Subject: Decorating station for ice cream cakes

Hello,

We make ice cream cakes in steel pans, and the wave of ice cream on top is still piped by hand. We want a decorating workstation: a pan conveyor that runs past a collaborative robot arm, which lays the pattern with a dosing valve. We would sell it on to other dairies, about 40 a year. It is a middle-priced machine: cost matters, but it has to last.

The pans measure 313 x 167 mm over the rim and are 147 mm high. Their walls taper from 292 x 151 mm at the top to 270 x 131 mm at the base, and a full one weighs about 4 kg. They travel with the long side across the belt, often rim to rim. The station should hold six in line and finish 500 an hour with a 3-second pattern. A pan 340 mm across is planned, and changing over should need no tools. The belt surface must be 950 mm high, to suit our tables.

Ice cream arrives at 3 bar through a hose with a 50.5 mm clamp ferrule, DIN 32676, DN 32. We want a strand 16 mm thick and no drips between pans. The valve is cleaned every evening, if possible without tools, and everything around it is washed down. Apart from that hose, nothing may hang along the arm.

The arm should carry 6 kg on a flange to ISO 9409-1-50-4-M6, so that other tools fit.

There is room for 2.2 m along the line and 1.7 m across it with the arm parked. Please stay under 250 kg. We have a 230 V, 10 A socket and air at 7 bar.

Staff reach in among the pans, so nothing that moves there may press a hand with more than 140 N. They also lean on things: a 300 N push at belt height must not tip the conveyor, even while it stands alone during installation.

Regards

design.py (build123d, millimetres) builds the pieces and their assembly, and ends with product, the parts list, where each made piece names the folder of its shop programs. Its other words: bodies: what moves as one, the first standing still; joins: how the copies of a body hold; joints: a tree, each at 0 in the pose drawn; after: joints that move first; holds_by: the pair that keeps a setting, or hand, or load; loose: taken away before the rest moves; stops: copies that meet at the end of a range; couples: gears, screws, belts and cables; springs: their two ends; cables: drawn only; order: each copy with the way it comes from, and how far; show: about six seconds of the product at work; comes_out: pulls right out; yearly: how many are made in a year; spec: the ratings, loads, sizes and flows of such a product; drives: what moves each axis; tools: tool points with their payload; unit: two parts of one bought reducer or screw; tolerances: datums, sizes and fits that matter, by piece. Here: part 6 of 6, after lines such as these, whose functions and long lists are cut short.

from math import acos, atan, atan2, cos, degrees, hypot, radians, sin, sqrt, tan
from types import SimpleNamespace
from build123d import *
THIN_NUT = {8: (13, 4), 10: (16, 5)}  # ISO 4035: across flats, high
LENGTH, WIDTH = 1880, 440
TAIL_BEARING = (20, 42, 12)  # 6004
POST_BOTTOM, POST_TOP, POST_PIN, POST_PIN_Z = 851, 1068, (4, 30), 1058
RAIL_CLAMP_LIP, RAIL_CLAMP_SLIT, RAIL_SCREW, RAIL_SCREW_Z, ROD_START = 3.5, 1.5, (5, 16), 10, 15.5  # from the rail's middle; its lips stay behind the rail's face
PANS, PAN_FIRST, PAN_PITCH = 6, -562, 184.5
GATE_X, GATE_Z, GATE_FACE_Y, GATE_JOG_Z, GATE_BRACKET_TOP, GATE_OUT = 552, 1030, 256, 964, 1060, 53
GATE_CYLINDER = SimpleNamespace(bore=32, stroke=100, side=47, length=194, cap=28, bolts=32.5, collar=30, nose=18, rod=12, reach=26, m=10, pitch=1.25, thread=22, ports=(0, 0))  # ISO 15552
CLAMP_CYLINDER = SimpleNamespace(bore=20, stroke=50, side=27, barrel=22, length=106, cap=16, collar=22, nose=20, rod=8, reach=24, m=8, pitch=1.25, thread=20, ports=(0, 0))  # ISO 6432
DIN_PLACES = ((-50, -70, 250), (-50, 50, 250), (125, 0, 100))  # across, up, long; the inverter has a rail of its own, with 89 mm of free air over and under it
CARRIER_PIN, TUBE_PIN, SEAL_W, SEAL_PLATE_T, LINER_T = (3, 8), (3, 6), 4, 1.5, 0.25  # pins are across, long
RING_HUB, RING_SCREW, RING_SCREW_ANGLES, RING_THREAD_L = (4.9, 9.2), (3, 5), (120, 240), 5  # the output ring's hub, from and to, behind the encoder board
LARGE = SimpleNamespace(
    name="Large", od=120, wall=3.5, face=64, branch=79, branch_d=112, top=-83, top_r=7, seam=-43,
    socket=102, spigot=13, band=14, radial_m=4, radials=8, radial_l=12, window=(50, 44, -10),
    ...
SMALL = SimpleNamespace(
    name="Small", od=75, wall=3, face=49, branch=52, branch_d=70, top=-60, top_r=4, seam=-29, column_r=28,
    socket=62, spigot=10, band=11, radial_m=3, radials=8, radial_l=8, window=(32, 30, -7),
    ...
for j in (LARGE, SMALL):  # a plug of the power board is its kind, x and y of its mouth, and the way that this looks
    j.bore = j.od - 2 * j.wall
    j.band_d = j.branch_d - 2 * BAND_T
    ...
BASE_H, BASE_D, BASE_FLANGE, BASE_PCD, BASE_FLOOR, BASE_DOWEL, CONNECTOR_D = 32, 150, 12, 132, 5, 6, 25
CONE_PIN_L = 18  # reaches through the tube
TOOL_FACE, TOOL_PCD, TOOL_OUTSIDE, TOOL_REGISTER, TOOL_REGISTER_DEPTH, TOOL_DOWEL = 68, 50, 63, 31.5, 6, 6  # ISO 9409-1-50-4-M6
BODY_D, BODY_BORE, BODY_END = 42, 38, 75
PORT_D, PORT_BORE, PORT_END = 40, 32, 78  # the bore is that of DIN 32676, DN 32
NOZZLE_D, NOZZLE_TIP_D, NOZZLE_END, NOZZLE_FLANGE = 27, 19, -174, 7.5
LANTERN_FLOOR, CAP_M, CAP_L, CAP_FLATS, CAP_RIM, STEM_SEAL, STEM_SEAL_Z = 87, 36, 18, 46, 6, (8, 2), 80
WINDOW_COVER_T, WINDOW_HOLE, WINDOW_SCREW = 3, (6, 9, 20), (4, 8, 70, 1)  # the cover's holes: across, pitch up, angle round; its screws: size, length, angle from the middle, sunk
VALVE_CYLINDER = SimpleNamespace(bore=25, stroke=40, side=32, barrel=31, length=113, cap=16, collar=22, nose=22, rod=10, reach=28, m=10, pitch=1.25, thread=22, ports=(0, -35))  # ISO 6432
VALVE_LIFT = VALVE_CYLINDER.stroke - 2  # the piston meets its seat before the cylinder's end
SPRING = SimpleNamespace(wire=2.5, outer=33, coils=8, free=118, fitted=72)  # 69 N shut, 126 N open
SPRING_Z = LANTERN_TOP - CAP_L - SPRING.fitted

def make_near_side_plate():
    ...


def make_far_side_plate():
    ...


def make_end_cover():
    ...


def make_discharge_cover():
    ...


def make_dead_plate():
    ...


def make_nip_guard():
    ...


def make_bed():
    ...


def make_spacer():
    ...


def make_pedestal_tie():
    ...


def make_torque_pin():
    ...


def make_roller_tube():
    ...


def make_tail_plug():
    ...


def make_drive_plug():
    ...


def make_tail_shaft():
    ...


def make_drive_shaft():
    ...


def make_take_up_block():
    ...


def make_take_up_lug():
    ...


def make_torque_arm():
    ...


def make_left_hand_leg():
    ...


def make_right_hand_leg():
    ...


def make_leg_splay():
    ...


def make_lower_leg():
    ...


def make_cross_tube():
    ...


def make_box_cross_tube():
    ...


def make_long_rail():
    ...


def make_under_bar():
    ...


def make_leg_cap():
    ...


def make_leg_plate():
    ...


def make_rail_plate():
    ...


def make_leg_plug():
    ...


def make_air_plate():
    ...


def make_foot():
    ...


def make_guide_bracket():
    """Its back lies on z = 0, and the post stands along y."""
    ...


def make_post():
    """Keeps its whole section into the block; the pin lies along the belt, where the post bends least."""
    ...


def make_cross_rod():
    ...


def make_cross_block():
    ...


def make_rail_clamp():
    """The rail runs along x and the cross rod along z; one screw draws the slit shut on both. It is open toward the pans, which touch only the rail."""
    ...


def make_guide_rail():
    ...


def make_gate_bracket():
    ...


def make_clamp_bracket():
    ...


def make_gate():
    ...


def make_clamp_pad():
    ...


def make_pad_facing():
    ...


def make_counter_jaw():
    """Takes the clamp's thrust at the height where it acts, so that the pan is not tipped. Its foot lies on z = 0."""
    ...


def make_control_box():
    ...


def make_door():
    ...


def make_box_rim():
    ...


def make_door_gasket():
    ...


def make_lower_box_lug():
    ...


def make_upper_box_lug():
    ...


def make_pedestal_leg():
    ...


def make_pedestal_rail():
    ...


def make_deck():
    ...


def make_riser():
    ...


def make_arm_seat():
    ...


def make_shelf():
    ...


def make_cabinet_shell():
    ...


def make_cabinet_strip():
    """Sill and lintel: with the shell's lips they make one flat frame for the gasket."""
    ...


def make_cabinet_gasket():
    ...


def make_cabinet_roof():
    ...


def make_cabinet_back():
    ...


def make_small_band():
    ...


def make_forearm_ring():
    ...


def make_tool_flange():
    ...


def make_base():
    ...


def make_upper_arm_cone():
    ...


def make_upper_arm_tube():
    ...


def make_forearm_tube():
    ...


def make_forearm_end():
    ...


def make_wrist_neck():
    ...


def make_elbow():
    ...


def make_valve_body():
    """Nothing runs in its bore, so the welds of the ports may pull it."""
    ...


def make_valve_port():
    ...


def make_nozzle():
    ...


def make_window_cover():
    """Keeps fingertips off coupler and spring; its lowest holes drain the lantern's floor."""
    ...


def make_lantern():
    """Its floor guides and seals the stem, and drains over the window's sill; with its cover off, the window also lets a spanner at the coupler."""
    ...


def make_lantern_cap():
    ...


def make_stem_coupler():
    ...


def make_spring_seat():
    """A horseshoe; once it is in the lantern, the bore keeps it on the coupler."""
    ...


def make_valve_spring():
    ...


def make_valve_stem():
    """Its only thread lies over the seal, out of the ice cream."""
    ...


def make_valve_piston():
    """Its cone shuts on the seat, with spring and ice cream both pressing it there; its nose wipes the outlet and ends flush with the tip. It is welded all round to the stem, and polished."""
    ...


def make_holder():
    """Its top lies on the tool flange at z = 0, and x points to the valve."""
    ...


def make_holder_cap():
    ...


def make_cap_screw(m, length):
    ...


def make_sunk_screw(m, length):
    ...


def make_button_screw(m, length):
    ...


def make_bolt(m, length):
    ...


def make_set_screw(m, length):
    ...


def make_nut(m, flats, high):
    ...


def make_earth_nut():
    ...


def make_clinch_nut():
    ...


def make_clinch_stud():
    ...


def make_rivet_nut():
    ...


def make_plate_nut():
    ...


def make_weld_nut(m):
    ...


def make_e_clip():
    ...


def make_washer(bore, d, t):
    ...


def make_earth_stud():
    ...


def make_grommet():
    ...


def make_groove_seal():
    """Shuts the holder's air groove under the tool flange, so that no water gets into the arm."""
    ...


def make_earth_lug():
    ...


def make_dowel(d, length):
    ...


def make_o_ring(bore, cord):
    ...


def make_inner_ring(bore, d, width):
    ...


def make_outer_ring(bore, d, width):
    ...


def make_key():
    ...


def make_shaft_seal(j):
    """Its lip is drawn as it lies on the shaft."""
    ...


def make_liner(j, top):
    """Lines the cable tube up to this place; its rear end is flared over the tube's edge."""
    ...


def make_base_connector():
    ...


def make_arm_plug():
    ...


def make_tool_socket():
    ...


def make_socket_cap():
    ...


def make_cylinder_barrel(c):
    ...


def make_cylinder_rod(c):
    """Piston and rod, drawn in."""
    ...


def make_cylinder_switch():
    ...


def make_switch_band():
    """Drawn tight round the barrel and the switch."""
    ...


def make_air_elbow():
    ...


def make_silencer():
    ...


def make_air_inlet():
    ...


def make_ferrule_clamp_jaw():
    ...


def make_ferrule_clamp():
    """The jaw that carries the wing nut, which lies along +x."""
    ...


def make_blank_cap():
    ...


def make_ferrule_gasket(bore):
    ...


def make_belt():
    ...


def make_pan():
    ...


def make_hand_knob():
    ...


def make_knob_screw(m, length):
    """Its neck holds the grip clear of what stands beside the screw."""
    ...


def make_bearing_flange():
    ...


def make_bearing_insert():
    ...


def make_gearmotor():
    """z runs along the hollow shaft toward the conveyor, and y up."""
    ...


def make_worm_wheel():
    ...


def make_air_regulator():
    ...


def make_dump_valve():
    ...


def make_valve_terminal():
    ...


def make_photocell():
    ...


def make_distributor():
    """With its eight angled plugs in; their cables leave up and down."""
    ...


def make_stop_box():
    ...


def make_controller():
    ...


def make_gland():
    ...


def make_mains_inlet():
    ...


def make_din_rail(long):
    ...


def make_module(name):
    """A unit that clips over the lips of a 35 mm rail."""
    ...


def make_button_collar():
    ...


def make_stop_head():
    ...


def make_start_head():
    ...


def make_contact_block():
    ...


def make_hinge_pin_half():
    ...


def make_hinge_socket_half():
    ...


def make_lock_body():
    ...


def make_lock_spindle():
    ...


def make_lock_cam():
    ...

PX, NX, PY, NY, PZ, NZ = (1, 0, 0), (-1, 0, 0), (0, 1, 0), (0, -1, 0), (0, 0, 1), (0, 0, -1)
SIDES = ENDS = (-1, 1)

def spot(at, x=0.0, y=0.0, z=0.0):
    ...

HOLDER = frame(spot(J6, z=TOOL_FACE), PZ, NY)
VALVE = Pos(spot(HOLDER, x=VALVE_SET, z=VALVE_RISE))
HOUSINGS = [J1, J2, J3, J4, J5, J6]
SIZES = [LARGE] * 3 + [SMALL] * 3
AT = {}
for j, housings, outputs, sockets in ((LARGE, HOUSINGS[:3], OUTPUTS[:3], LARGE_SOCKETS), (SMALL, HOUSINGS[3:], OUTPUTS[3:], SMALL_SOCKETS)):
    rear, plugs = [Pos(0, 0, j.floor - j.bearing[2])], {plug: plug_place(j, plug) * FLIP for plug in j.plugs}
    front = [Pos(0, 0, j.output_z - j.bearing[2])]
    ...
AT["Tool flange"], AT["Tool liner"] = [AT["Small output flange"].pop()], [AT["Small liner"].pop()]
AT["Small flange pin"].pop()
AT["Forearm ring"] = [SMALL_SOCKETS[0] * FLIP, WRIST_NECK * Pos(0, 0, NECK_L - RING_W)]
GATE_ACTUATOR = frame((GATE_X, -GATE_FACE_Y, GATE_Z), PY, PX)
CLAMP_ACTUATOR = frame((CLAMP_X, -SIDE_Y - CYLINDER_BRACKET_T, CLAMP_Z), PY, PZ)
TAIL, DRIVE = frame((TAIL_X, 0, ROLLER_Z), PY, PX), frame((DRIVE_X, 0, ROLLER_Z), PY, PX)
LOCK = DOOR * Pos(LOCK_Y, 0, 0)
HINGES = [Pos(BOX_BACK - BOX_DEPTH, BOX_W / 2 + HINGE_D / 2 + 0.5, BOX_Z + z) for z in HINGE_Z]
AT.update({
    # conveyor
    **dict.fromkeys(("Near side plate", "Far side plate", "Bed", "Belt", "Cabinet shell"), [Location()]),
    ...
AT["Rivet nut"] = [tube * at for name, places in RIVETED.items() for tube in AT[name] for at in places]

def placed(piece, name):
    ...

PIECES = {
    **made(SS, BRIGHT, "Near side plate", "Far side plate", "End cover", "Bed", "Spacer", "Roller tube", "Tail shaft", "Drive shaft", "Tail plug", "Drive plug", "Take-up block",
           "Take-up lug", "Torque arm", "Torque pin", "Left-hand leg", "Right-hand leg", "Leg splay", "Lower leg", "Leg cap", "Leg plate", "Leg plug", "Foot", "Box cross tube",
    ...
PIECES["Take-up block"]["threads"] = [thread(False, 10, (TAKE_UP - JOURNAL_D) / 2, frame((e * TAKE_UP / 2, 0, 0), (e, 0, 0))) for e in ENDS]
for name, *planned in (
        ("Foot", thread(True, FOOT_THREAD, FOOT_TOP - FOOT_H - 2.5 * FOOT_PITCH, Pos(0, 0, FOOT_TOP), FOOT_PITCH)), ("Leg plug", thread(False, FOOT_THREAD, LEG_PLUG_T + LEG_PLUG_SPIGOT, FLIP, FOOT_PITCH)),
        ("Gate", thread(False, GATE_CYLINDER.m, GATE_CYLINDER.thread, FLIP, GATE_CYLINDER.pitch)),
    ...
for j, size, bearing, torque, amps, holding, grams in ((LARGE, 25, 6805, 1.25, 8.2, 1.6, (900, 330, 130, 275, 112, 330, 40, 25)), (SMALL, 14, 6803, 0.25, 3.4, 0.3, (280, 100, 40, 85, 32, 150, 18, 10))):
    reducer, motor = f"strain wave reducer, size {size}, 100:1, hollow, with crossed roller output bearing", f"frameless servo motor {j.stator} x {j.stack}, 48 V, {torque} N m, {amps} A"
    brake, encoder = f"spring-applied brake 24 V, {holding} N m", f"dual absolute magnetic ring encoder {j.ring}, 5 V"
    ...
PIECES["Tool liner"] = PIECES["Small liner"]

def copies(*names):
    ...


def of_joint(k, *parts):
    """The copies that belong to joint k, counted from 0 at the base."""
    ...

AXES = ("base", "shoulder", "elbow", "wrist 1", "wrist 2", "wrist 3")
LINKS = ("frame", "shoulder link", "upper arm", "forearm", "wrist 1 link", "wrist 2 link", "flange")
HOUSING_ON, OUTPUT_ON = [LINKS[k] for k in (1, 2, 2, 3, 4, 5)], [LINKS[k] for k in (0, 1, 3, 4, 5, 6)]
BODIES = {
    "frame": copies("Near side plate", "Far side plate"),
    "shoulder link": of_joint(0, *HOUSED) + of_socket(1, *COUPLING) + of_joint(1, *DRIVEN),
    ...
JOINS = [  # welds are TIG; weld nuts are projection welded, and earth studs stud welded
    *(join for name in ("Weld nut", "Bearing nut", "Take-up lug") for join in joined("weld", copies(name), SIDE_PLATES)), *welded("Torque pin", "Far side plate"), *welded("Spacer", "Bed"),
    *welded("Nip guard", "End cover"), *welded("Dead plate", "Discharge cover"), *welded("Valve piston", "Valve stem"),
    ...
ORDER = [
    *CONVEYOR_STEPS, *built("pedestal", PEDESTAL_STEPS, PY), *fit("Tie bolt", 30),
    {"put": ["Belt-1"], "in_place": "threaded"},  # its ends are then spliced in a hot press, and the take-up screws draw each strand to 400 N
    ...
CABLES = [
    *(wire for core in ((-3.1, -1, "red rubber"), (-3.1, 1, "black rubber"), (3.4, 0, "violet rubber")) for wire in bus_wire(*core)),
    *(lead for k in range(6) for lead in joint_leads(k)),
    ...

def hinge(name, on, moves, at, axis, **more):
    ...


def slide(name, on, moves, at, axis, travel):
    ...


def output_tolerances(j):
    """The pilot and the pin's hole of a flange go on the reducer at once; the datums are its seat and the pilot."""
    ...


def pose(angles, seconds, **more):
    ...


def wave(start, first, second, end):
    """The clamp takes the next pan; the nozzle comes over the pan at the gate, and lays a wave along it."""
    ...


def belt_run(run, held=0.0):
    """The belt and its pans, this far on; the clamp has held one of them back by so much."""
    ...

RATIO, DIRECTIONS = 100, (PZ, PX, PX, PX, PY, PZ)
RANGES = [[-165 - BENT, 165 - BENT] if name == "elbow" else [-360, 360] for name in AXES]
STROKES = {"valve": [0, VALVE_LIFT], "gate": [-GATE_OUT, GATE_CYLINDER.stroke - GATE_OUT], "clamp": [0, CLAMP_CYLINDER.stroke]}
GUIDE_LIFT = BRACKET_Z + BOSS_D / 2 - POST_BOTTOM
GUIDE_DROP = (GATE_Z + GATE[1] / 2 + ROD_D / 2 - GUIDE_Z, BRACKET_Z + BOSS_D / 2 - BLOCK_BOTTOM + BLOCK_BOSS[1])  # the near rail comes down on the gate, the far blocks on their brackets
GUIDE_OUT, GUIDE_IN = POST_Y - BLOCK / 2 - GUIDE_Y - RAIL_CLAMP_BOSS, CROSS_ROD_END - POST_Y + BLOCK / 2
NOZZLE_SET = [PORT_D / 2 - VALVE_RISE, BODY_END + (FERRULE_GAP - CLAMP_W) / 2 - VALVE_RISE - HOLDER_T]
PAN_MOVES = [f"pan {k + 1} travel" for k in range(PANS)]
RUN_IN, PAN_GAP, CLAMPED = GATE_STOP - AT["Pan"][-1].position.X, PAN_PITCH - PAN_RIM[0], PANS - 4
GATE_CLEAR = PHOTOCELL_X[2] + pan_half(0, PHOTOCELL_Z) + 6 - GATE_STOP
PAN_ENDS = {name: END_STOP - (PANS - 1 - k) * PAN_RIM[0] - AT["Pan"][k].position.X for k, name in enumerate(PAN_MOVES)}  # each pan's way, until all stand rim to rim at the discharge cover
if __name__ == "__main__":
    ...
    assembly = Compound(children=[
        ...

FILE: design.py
        *placed(make_shaft_seal(SMALL), "Small shaft seal"),  # Small shaft seal
        *placed(make_inner_ring(*SMALL.tube_bearing), "Small tube inner ring"),  # Small tube inner ring
        *placed(make_outer_ring(*SMALL.tube_bearing), "Small tube outer ring"),  # Small tube outer ring
        *placed(make_set_screw(*RING_SCREW), "Small ring screw"),  # Small ring screw
        *placed(make_liner(SMALL, SMALL.face + SMALL.spigot), "Small liner"),  # Small liner
        *placed(make_dowel(*CARRIER_PIN), "Small carrier pin"),  # Small carrier pin
        *placed(make_dowel(*SMALL.pin), "Small output pin"),  # Small output pin
        *placed(make_dowel(*SMALL.pin), "Small flange pin"),  # Small flange pin
        *placed(make_cap_screw(SMALL.out_m, SMALL.out_l), "Small output screw"),  # Small output screw
        *placed(make_small_band(), "Small band"),  # Small band
        *placed(make_o_ring(*SMALL.seal), "Small coupling seal"),  # Small coupling seal
        *placed(make_sunk_screw(SMALL.radial_m, SMALL.radial_l), "Small coupling screw"),  # Small coupling screw
        *placed(make_tool_flange(), "Tool flange"),  # Tool flange
        *placed(make_forearm_ring(), "Forearm ring"),  # Forearm ring
        *placed(make_near_side_plate(), "Near side plate"),  # Near side plate
        *placed(make_far_side_plate(), "Far side plate"),  # Far side plate
        *placed(make_bed(), "Bed"),  # Bed
        *placed(make_belt(), "Belt"),  # Belt
        *placed(make_cabinet_shell(), "Cabinet shell"),  # Cabinet shell
        *placed(make_end_cover(), "End cover"),  # End cover
        *placed(make_nip_guard(), "Nip guard"),  # Nip guard
        *placed(make_discharge_cover(), "Discharge cover"),  # Discharge cover
        *placed(make_dead_plate(), "Dead plate"),  # Dead plate
        *placed(make_stop_box(), "Discharge stop box"),  # Discharge stop box
        *placed(make_stop_head(), "Discharge stop head"),  # Discharge stop head
        *placed(make_cap_screw(5, 10), "Stop box screw"),  # Stop box screw
        *placed(make_gland(), "Stop box gland"),  # Stop box gland
        *placed(make_clinch_nut(), "Clinch nut"),  # Clinch nut
        *placed(make_weld_nut(8), "Weld nut"),  # Weld nut
        *placed(make_weld_nut(10), "Bearing nut"),  # Bearing nut
        *placed(make_button_screw(6, 10), "End cover screw"),  # End cover screw
        *placed(make_spacer(), "Spacer"),  # Spacer
        *placed(make_button_screw(8, 16), "Spacer screw"),  # Spacer screw
        *placed(make_roller_tube(), "Roller tube"),  # Roller tube
        *placed(make_tail_shaft(), "Tail shaft"),  # Tail shaft
        *placed(make_drive_shaft(), "Drive shaft"),  # Drive shaft
        *placed(make_tail_plug(), "Tail plug"),  # Tail plug
        *placed(make_drive_plug(), "Drive plug"),  # Drive plug
        *placed(make_inner_ring(*TAIL_BEARING), "Tail inner ring"),  # Tail inner ring
        *placed(make_outer_ring(*TAIL_BEARING), "Tail outer ring"),  # Tail outer ring
        *placed(make_take_up_block(), "Take-up block"),  # Take-up block
        *placed(make_take_up_lug(), "Take-up lug"),  # Take-up lug
        *placed(make_bolt(10, 100), "Take-up screw"),  # Take-up screw
        *placed(make_nut(10, *THIN_NUT[10]), "Take-up nut"),  # Take-up nut
        *placed(make_bearing_flange(), "Bearing flange"),  # Bearing flange
        *placed(make_bearing_insert(), "Bearing insert"),  # Bearing insert
        *placed(make_set_screw(6, 6), "Bearing grub screw"),  # Bearing grub screw
        *placed(make_washer(10.5, 20, 2), "Bearing washer"),  # Bearing washer
        *placed(make_bolt(10, 25), "Bearing bolt"),  # Bearing bolt
        *placed(make_gearmotor(), "Gearmotor"),  # Gearmotor
        *placed(make_worm_wheel(), "Worm wheel"),  # Worm wheel
        *placed(make_torque_arm(), "Torque arm"),  # Torque arm
        *placed(make_key(), "Drive key"),  # Drive key
        *placed(make_bolt(6, 12), "Gearbox bolt"),  # Gearbox bolt
        *placed(make_torque_pin(), "Torque pin"),  # Torque pin
        *placed(make_bolt(8, 20), "Torque bolt"),  # Torque bolt
        *placed(make_pan(), "Pan"),  # Pan
        *placed(make_left_hand_leg(), "Left-hand leg"),  # Left-hand leg
        *placed(make_right_hand_leg(), "Right-hand leg"),  # Right-hand leg
        *placed(make_leg_splay(), "Leg splay"),  # Leg splay
        *placed(make_lower_leg(), "Lower leg"),  # Lower leg
        *placed(make_leg_cap(), "Leg cap"),  # Leg cap
        *placed(make_leg_plate(), "Leg plate"),  # Leg plate
        *placed(make_bolt(8, 16), "Leg bolt"),  # Leg bolt
        *placed(make_box_cross_tube(), "Box cross tube"),  # Box cross tube
        *placed(make_cross_tube(), "Cross tube"),  # Cross tube
        *placed(make_leg_plug(), "Leg plug"),  # Leg plug
        *placed(make_foot(), "Foot"),  # Foot
        *placed(make_set_screw(5, 5), "Foot grub screw"),  # Foot grub screw
        *placed(make_long_rail(), "Long rail"),  # Long rail
        *placed(make_rail_plate(), "Rail plate"),  # Rail plate
        *placed(make_bolt(6, 20), "Rail bolt"),  # Rail bolt
        *placed(make_under_bar(), "Under bar"),  # Under bar
        *placed(make_bolt(6, 16), "Under bar bolt"),  # Under bar bolt
        *placed(make_air_plate(), "Air plate"),  # Air plate
        *placed(make_bolt(6, 12), "Air plate bolt"),  # Air plate bolt
        *placed(make_valve_terminal(), "Valve terminal"),  # Valve terminal
        *placed(make_air_regulator(), "Air regulator"),  # Air regulator
        *placed(make_dump_valve(), "Dump valve"),  # Dump valve
        *placed(make_cap_screw(5, 10), "Air unit screw"),  # Air unit screw
        *placed(make_air_inlet(), "Air inlet"),  # Air inlet
        *placed(make_grommet(), "Grommet"),  # Grommet
        *placed(make_photocell(), "Photocell"),  # Photocell
        *placed(make_nut(8, *THIN_NUT[8]), "Photocell nut"),  # Photocell nut
        *placed(make_distributor(), "Distributor"),  # Distributor
        *placed(make_button_screw(6, 12), "Distributor screw"),  # Distributor screw
        *placed(make_guide_bracket(), "Guide bracket"),  # Guide bracket
        *placed(make_cap_screw(6, 20), "Bracket screw"),  # Bracket screw
        *placed(make_washer(6.4, 12, 1.6), "Bracket washer"),  # Bracket washer
        *placed(make_post(), "Post"),  # Post
        *placed(make_cross_block(), "Cross block"),  # Cross block
        *placed(make_cross_rod(), "Cross rod"),  # Cross rod
        *placed(make_rail_clamp(), "Rail clamp"),  # Rail clamp
        *placed(make_plate_nut(), "Bracket nut"),  # Bracket nut
        *placed(make_plate_nut(), "Block nut"),  # Block nut
        *placed(make_dowel(*POST_PIN), "Post pin"),  # Post pin
        *placed(make_cap_screw(*RAIL_SCREW), "Rail screw"),  # Rail screw
        *placed(make_nut(5, 8, 4.7), "Rail nut"),  # Rail nut
        *placed(make_guide_rail(), "Guide rail"),  # Guide rail
        *placed(make_hand_knob(), "Side knob"),  # Side knob
        *placed(make_hand_knob(), "Top knob"),  # Top knob
        *placed(make_gate_bracket(), "Gate bracket"),  # Gate bracket
        *placed(make_clamp_bracket(), "Clamp bracket"),  # Clamp bracket
        *placed(make_button_screw(6, 12), "Cylinder bracket screw"),  # Cylinder bracket screw
        *placed(make_cylinder_barrel(GATE_CYLINDER), "Gate cylinder"),  # Gate cylinder
        *placed(make_cylinder_rod(GATE_CYLINDER), "Gate rod"),  # Gate rod
        *placed(make_gate(), "Gate"),  # Gate
        *placed(make_nut(10, *THIN_NUT[10]), "Rod nut"),  # Rod nut
        *placed(make_nut(8, *THIN_NUT[8]), "Pad nut"),  # Pad nut
        *placed(make_button_screw(6, 16), "Gate cylinder screw"),  # Gate cylinder screw
        *placed(make_cylinder_barrel(CLAMP_CYLINDER), "Clamp cylinder"),  # Clamp cylinder
        *placed(make_cylinder_rod(CLAMP_CYLINDER), "Clamp rod"),  # Clamp rod
        *placed(make_nut(22, 27, 8), "Clamp cylinder nut"),  # Clamp cylinder nut
        *placed(make_clamp_pad(), "Clamp pad"),  # Clamp pad
        *placed(make_pad_facing(), "Pad facing"),  # Pad facing
        *placed(make_counter_jaw(), "Counter jaw"),  # Counter jaw
        *placed(make_washer(6.4, 12, 1.6), "Jaw washer"),  # Jaw washer
        *placed(make_knob_screw(6, 12), "Jaw knob"),  # Jaw knob
        *placed(make_cylinder_switch(), "Cylinder switch"),  # Cylinder switch
        *placed(make_switch_band(), "Switch band"),  # Switch band
        *placed(make_air_elbow(), "Air elbow"),  # Air elbow
        *placed(make_control_box(), "Control box"),  # Control box
        *placed(make_box_rim(), "Box rim"),  # Box rim
        *placed(make_door_gasket(), "Door gasket"),  # Door gasket
        *placed(make_door(), "Door"),  # Door
        *placed(make_lower_box_lug(), "Lower box lug"),  # Lower box lug
        *placed(make_upper_box_lug(), "Upper box lug"),  # Upper box lug
        *placed(make_bolt(6, 16), "Box bolt"),  # Box bolt
        *placed(make_hinge_pin_half(), "Hinge pin half"),  # Hinge pin half
        *placed(make_hinge_socket_half(), "Hinge socket half"),  # Hinge socket half
        *placed(make_e_clip(), "Hinge clip"),  # Hinge clip
        *placed(make_din_rail(DIN_PLACES[0][2]), "DIN rail"),  # DIN rail
        *placed(make_din_rail(DIN_PLACES[2][2]), "Inverter rail"),  # Inverter rail
        *placed(make_clinch_stud(), "Clinch stud"),  # Clinch stud
        *placed(make_nut(5, 8, 4.7), "Stud nut"),  # Stud nut
        *placed(make_earth_stud(), "Earth stud"),  # Earth stud
        *placed(make_earth_lug(), "Earth lug"),  # Earth lug
        *placed(make_earth_nut(), "Earth nut"),  # Earth nut
        *placed(make_module("Breaker"), "Breaker"),  # Breaker
        *placed(make_module("Terminal row"), "Terminal row"),  # Terminal row
        *placed(make_module("Power supply"), "Power supply"),  # Power supply
        *placed(make_module("Safety relay"), "Safety relay"),  # Safety relay
        *placed(make_module("PLC"), "PLC"),  # PLC
        *placed(make_module("Inverter"), "Inverter"),  # Inverter
        *placed(make_button_collar(), "Stop collar"),  # Stop collar
        *placed(make_stop_head(), "Stop head"),  # Stop head
        *placed(make_button_collar(), "Start collar"),  # Start collar
        *placed(make_start_head(), "Start head"),  # Start head
        *placed(make_contact_block(), "Stop contacts"),  # Stop contacts
        *placed(make_contact_block(), "Start contacts"),  # Start contacts
        *placed(make_nut(22, 27, 5), "Button nut"),  # Button nut
        *placed(make_lock_body(), "Lock body"),  # Lock body

        *placed(make_lock_spindle(), "Lock spindle"),  # Lock spindle
        *placed(make_lock_cam(), "Lock cam"),  # Lock cam
        *placed(make_nut(19, 24, 4), "Lock nut"),  # Lock nut
        *placed(make_cap_screw(5, 8), "Lock screw"),  # Lock screw
        *placed(make_gland(), "Gland"),  # Gland
        *placed(make_mains_inlet(), "Mains inlet"),  # Mains inlet
        *placed(make_nut(16, 19, 3), "Gland nut"),  # Gland nut
        *placed(make_pedestal_leg(), "Pedestal leg"),  # Pedestal leg
        *placed(make_pedestal_rail(), "Pedestal rail"),  # Pedestal rail
        *placed(make_deck(), "Deck"),  # Deck
        *placed(make_riser(), "Riser"),  # Riser
        *placed(make_arm_seat(), "Arm seat"),  # Arm seat
        *placed(make_pedestal_tie(), "Pedestal tie"),  # Pedestal tie
        *placed(make_bolt(8, 16), "Tie bolt"),  # Tie bolt
        *placed(make_shelf(), "Shelf"),  # Shelf
        *placed(make_cabinet_roof(), "Cabinet roof"),  # Cabinet roof
        *placed(make_cabinet_back(), "Cabinet back"),  # Cabinet back
        *placed(make_cabinet_strip(), "Cabinet strip"),  # Cabinet strip
        *placed(make_cabinet_gasket(), "Cabinet gasket"),  # Cabinet gasket
        *placed(make_clinch_nut(), "Cabinet nut"),  # Cabinet nut
        *placed(make_button_screw(6, 12), "Cabinet screw"),  # Cabinet screw
        *placed(make_controller(), "Controller"),  # Controller
        *placed(make_bolt(6, 12), "Controller screw"),  # Controller screw
        *placed(make_base(), "Base"),  # Base
        *placed(make_base_connector(), "Base connector"),  # Base connector
        *placed(make_arm_plug(), "Arm plug"),  # Arm plug
        *placed(make_nut(CONNECTOR_D, 30, 4), "Base connector nut"),  # Base connector nut
        *placed(make_cap_screw(8, 25), "Base screw"),  # Base screw
        *placed(make_dowel(BASE_DOWEL, 20), "Base dowel"),  # Base dowel
        *placed(make_upper_arm_cone(), "Upper arm cone"),  # Upper arm cone
        *placed(make_upper_arm_tube(), "Upper arm tube"),  # Upper arm tube
        *placed(make_elbow(), "Elbow"),  # Elbow
        *placed(make_forearm_end(), "Forearm end"),  # Forearm end
        *placed(make_wrist_neck(), "Wrist neck"),  # Wrist neck
        *placed(make_forearm_tube(), "Forearm tube"),  # Forearm tube
        *placed(make_dowel(LARGE.pin[0], CONE_PIN_L), "Cone pin"),  # Cone pin
        *placed(make_dowel(*SMALL.pin), "Forearm pin"),  # Forearm pin
        *placed(make_dowel(*TUBE_PIN), "Tube pin"),  # Tube pin
        *placed(make_liner(SMALL, SMALL.tube_z[1]), "Tool liner"),  # Tool liner
        *placed(make_tool_socket(), "Tool socket"),  # Tool socket
        *placed(make_socket_cap(), "Socket cap"),  # Socket cap
        *placed(make_holder(), "Holder"),  # Holder
        *placed(make_holder_cap(), "Holder cap"),  # Holder cap
        *placed(make_cap_screw(6, 12), "Holder screw"),  # Holder screw
        *placed(make_dowel(TOOL_DOWEL, 14), "Holder dowel"),  # Holder dowel
        *placed(make_knob_screw(5, 35), "Holder knob"),  # Holder knob
        *placed(make_valve_body(), "Valve body"),  # Valve body
        *placed(make_nozzle(), "Nozzle"),  # Nozzle
        *placed(make_lantern(), "Lantern"),  # Lantern
        *placed(make_window_cover(), "Window cover"),  # Window cover
        *placed(make_cap_screw(*WINDOW_SCREW[:2]), "Window cover screw"),  # Window cover screw
        *placed(make_valve_stem(), "Valve stem"),  # Valve stem
        *placed(make_valve_piston(), "Valve piston"),  # Valve piston
        *placed(make_valve_port(), "Valve port"),  # Valve port
        *placed(make_ferrule_clamp(), "Ferrule clamp"),  # Ferrule clamp
        *placed(make_ferrule_clamp_jaw(), "Ferrule clamp jaw"),  # Ferrule clamp jaw
        *placed(make_ferrule_gasket(BODY_BORE), "Ferrule gasket"),  # Ferrule gasket
        *placed(make_ferrule_gasket(PORT_BORE), "Port gasket"),  # Port gasket
        *placed(make_blank_cap(), "Blank cap"),  # Blank cap
        *placed(make_o_ring(*STEM_SEAL), "Stem seal"),  # Stem seal
        *placed(make_lantern_cap(), "Lantern cap"),  # Lantern cap
        *placed(make_stem_coupler(), "Stem coupler"),  # Stem coupler
        *placed(make_spring_seat(), "Spring seat"),  # Spring seat
        *placed(make_valve_spring(), "Valve spring"),  # Valve spring
        *placed(make_silencer(), "Silencer"),  # Silencer
        *placed(make_groove_seal(), "Groove seal"),  # Groove seal
        *placed(make_cylinder_barrel(VALVE_CYLINDER), "Valve cylinder"),  # Valve cylinder
        *placed(make_cylinder_rod(VALVE_CYLINDER), "Valve rod"),  # Valve rod
        *placed(make_rivet_nut(), "Rivet nut"),  # Rivet nut
    ])

product = {
    "name": "Cobot cake decorating workstation",
    "yearly": 40,
    "pieces": PIECES,
    "bodies": BODIES,
    "joins": JOINS,
    "tolerances": {name: output_tolerances(j) for name, j in (("Large output flange", LARGE), ("Small output flange", SMALL), ("Tool flange", SMALL))},
    "joints": [
        # the arm's own ranges; in this station the controller's safety zones keep it off the guides, the pans and the deck
        *(hinge(name, LINKS[k], LINKS[k + 1], HOUSINGS[k], DIRECTIONS[k], range=RANGES[k]) for k, name in enumerate(AXES)),
        *(hinge(f"{name} motor", HOUSING_ON[k], f"{name} rotor", HOUSINGS[k], DIRECTIONS[k]) for k, name in enumerate(AXES)),
        {**slide("nozzle height", "flange", "valve case", VALVE, PZ, NOZZLE_SET), "holds_by": ["Holder cap-1", "Valve body-1"]},
        slide("valve", "valve case", "valve piston", VALVE, PZ, STROKES["valve"]),
        slide("gate", "frame", "gate", GATE_ACTUATOR, PY, STROKES["gate"]),
        slide("clamp", "frame", "clamp pad", CLAMP_ACTUATOR, PY, STROKES["clamp"]),
        hinge("belt", "frame", "drive roller", DRIVE, PY),
        hinge("tail", "frame", "tail roller", TAIL, PY),
        *({**slide(f"{name} guide height", "frame", f"{name} posts", AT["Post"][3 * k], PZ, [GUIDE_DROP[k], GUIDE_LIFT]), "comes_out": True,
           "holds_by": [f"Side knob-{3 * k + 1}", f"Post-{3 * k + 1}"]} for k, name in enumerate(("near", "far"))),
        *({**slide(f"{name} guide width", f"{name} posts", f"{name} guide", AT["Cross rod"][3 * k], (0, -SIDES[k], 0), [-GUIDE_OUT, GUIDE_IN]), "comes_out": True,
           "holds_by": [f"Top knob-{3 * k + 1}", f"Cross rod-{3 * k + 1}"]} for k, name in enumerate(("near", "far"))),
        *({**slide(name, "frame", f"pan {k + 1}", AT["Pan"][k], PX, [-LENGTH, PAN_ENDS[name]]), "loose": True,
           "after": {"gate": -GATE_OUT, **dict.fromkeys(PAN_MOVES[:k], -LENGTH), **{ahead: PAN_ENDS[ahead] for ahead in PAN_MOVES[:k:-1]}}} for k, name in enumerate(PAN_MOVES)),
        hinge("door", "frame", "door", HINGES[0], NZ, range=[0, 196], after={"lock": 90}, holds_by="hand"),
        hinge("lock", "door", "lock tongue", LOCK, PX, range=[0, 90], holds_by="hand")],
    "stops": [{"joint": name, "at": end, "between": copies("Valve piston", "Nozzle") if (name, end) == ("valve", 0) else copies(f"{name.title()} rod", f"{name.title()} cylinder")}
              for name, ends in STROKES.items() for end in ends],
    "springs": [{"copy": "Valve spring-1", "from": ["valve piston", list(spot(VALVE, z=SPRING_Z))], "to": ["valve case", list(spot(VALVE, z=SPRING_Z + SPRING.fitted))]}],
    "couples": [
        *({"follows": f"{name} motor", "drive": name, "ratio": RATIO if k < 2 else -RATIO, "between": of_joint(k, "wave generator", "reducer output"), "unit": True} for k, name in enumerate(AXES)),
        {"follows": "tail", "drive": "belt", "between": copies("Roller tube"), "belt": "Belt-1"}],
    "drives": [
        *({"joint": name, "by": of_joint(k, "stator", "rotor"), "rated": SIZES[k].rated, "peak": SIZES[k].peak, "speed": SIZES[k].speed, "brake": True} for k, name in enumerate(AXES)),
        {"joint": "belt", "by": ["Gearmotor-1", "Worm wheel-1"], "rated": 22, "peak": 40, "speed": 330, "brake": False},
        *({"joint": name, "by": copies(f"{name.title()} cylinder", f"{name.title()} rod"), "rated": newtons, "peak": newtons, "speed": speed, "brake": False}  # drawing in, at 6, 1.5 and 3 bar
          for name, newtons, speed in (("valve", 245, 140), ("gate", 104, 200), ("clamp", 79, 200)))],
    "tools": [{"on": "Tool flange-1", "at": list(HOLDER.position), "payload_kg": 6}],
    # 230 V, 10 A: mains inlet, breaker with 30 mA trip, terminal row; from there the 24 V supply, the inverter and the arm's controller.
    # Earth: box, door and frame each have a stud and a wire (green); motor and controller have a core in their cables.
    # 3 x 230 V, 1.2 A: inverter to the belt's gearmotor.
    # 24 V, 2.5 A: supply to PLC and safety relay; PLC to the three air valves, the start button and the controller's signal inputs and outputs,
    # and by one trunk cable to the distributor.
    # The units in the box lose about 31 W, which its 0.55 m2 of steel pass on at 10 K over the room.
    # The controller loses at most 100 W, which 0.68 m2 of its closed cabinet pass on at 26 K.
    # Stop buttons on the door and at the discharge end, in series, two channels: safety relay, which takes torque off the inverter and, by cables of its own (yellow), cuts the controller's 48 V, so that all six brakes close,
    # and drops the dump valve, so that gate and clamp go slack and the spring shuts the valve. The dump valve's pressure switch reports back through that cable.
    # 48 V, 20 A, 30 A for 5 s: controller to the base connector, then from power board to power board (red, black); the last one feeds the tool socket through a 1 A fuse.
    # What the joints feed back when they slow down or lower a load goes into the controller's braking resistor, which holds the bus under 55 V.
    # The three large joints together take 18 A at rated torque and speed. CAN takes the same way; its twisted pair is one violet cable
    # CAN ends in 120 ohm at both ends: in the controller, and on the control board of wrist 3, the only one whose solder jumper is bridged.
    # A large motor takes 8.2 A, and 14 A at peak torque; a small one 3.4 A and 5.5 A.
    # In each joint: the power board's bridge drives the motor (orange); the control board makes 24 V for the brake (yellow) and 5 V for both encoders (grey).
    # Air: inlet, lockable shut-off valve, filter, regulator, dump valve, valve terminal; two blue tubes to gate and clamp, and one through the arm to the valve.
    # The valve opens with 245 N at 6 bar. Its spring shuts it with 126 to 69 N, against 15 N of ice cream at 3 bar on the stem and 25 N of drag; once shut, the ice cream adds 45 N.
    "cables": CABLES,
    "order": ORDER,
    # The arm decorates one pan at a time, at the gate, with the belt at rest.
    "show": [
        pose((19, 40, -1, -39, 0, -20), 0.8, gate=STROKES["gate"][1], **belt_run(RUN_IN)),
        *wave((-1, 42, 23, -65, 0, 0), (1, 50, 15, -65, -6, 0), (-2, 59, 4, -63, 6, 0), (-1, 67, -7, -60, 0, 0)),
        pose((3, 67, -17, -50, 0, -20), 0.5, gate=-GATE_OUT),
        {"move": belt_run(RUN_IN + PAN_GAP, PAN_GAP), "seconds": 0.15}, {"move": {"clamp": 0}, "seconds": 0.2},
        {"move": belt_run(RUN_IN + GATE_CLEAR, PAN_GAP), "seconds": 0.8}, {"move": {"gate": STROKES["gate"][1]}, "seconds": 0.5},
        {"move": belt_run(RUN_IN + PAN_PITCH, PAN_GAP), "seconds": 0.15},
        *wave((3, 69, -9, -60, 0, -20), (5, 62, 0, -62, -6, -25), (2, 52, 14, -66, 6, -20), (4, 45, 21, -66, 0, -25)),
        pose((0, 0, 0, 0, 0, 0), 0.8)],
    "spec": {
        "grams": 200000,
        "volts": 230, "watts": 1400,
        "flows": [{"of": "ice cream", "bar": 3, "in": list(spot(VALVE, x=3 - PORT_END)), "out": list(spot(VALVE, z=NOZZLE_END + 1)),
                   "open": {"valve": VALVE_LIFT}, "shut": {"valve": 0}, "bore": 16}]}}
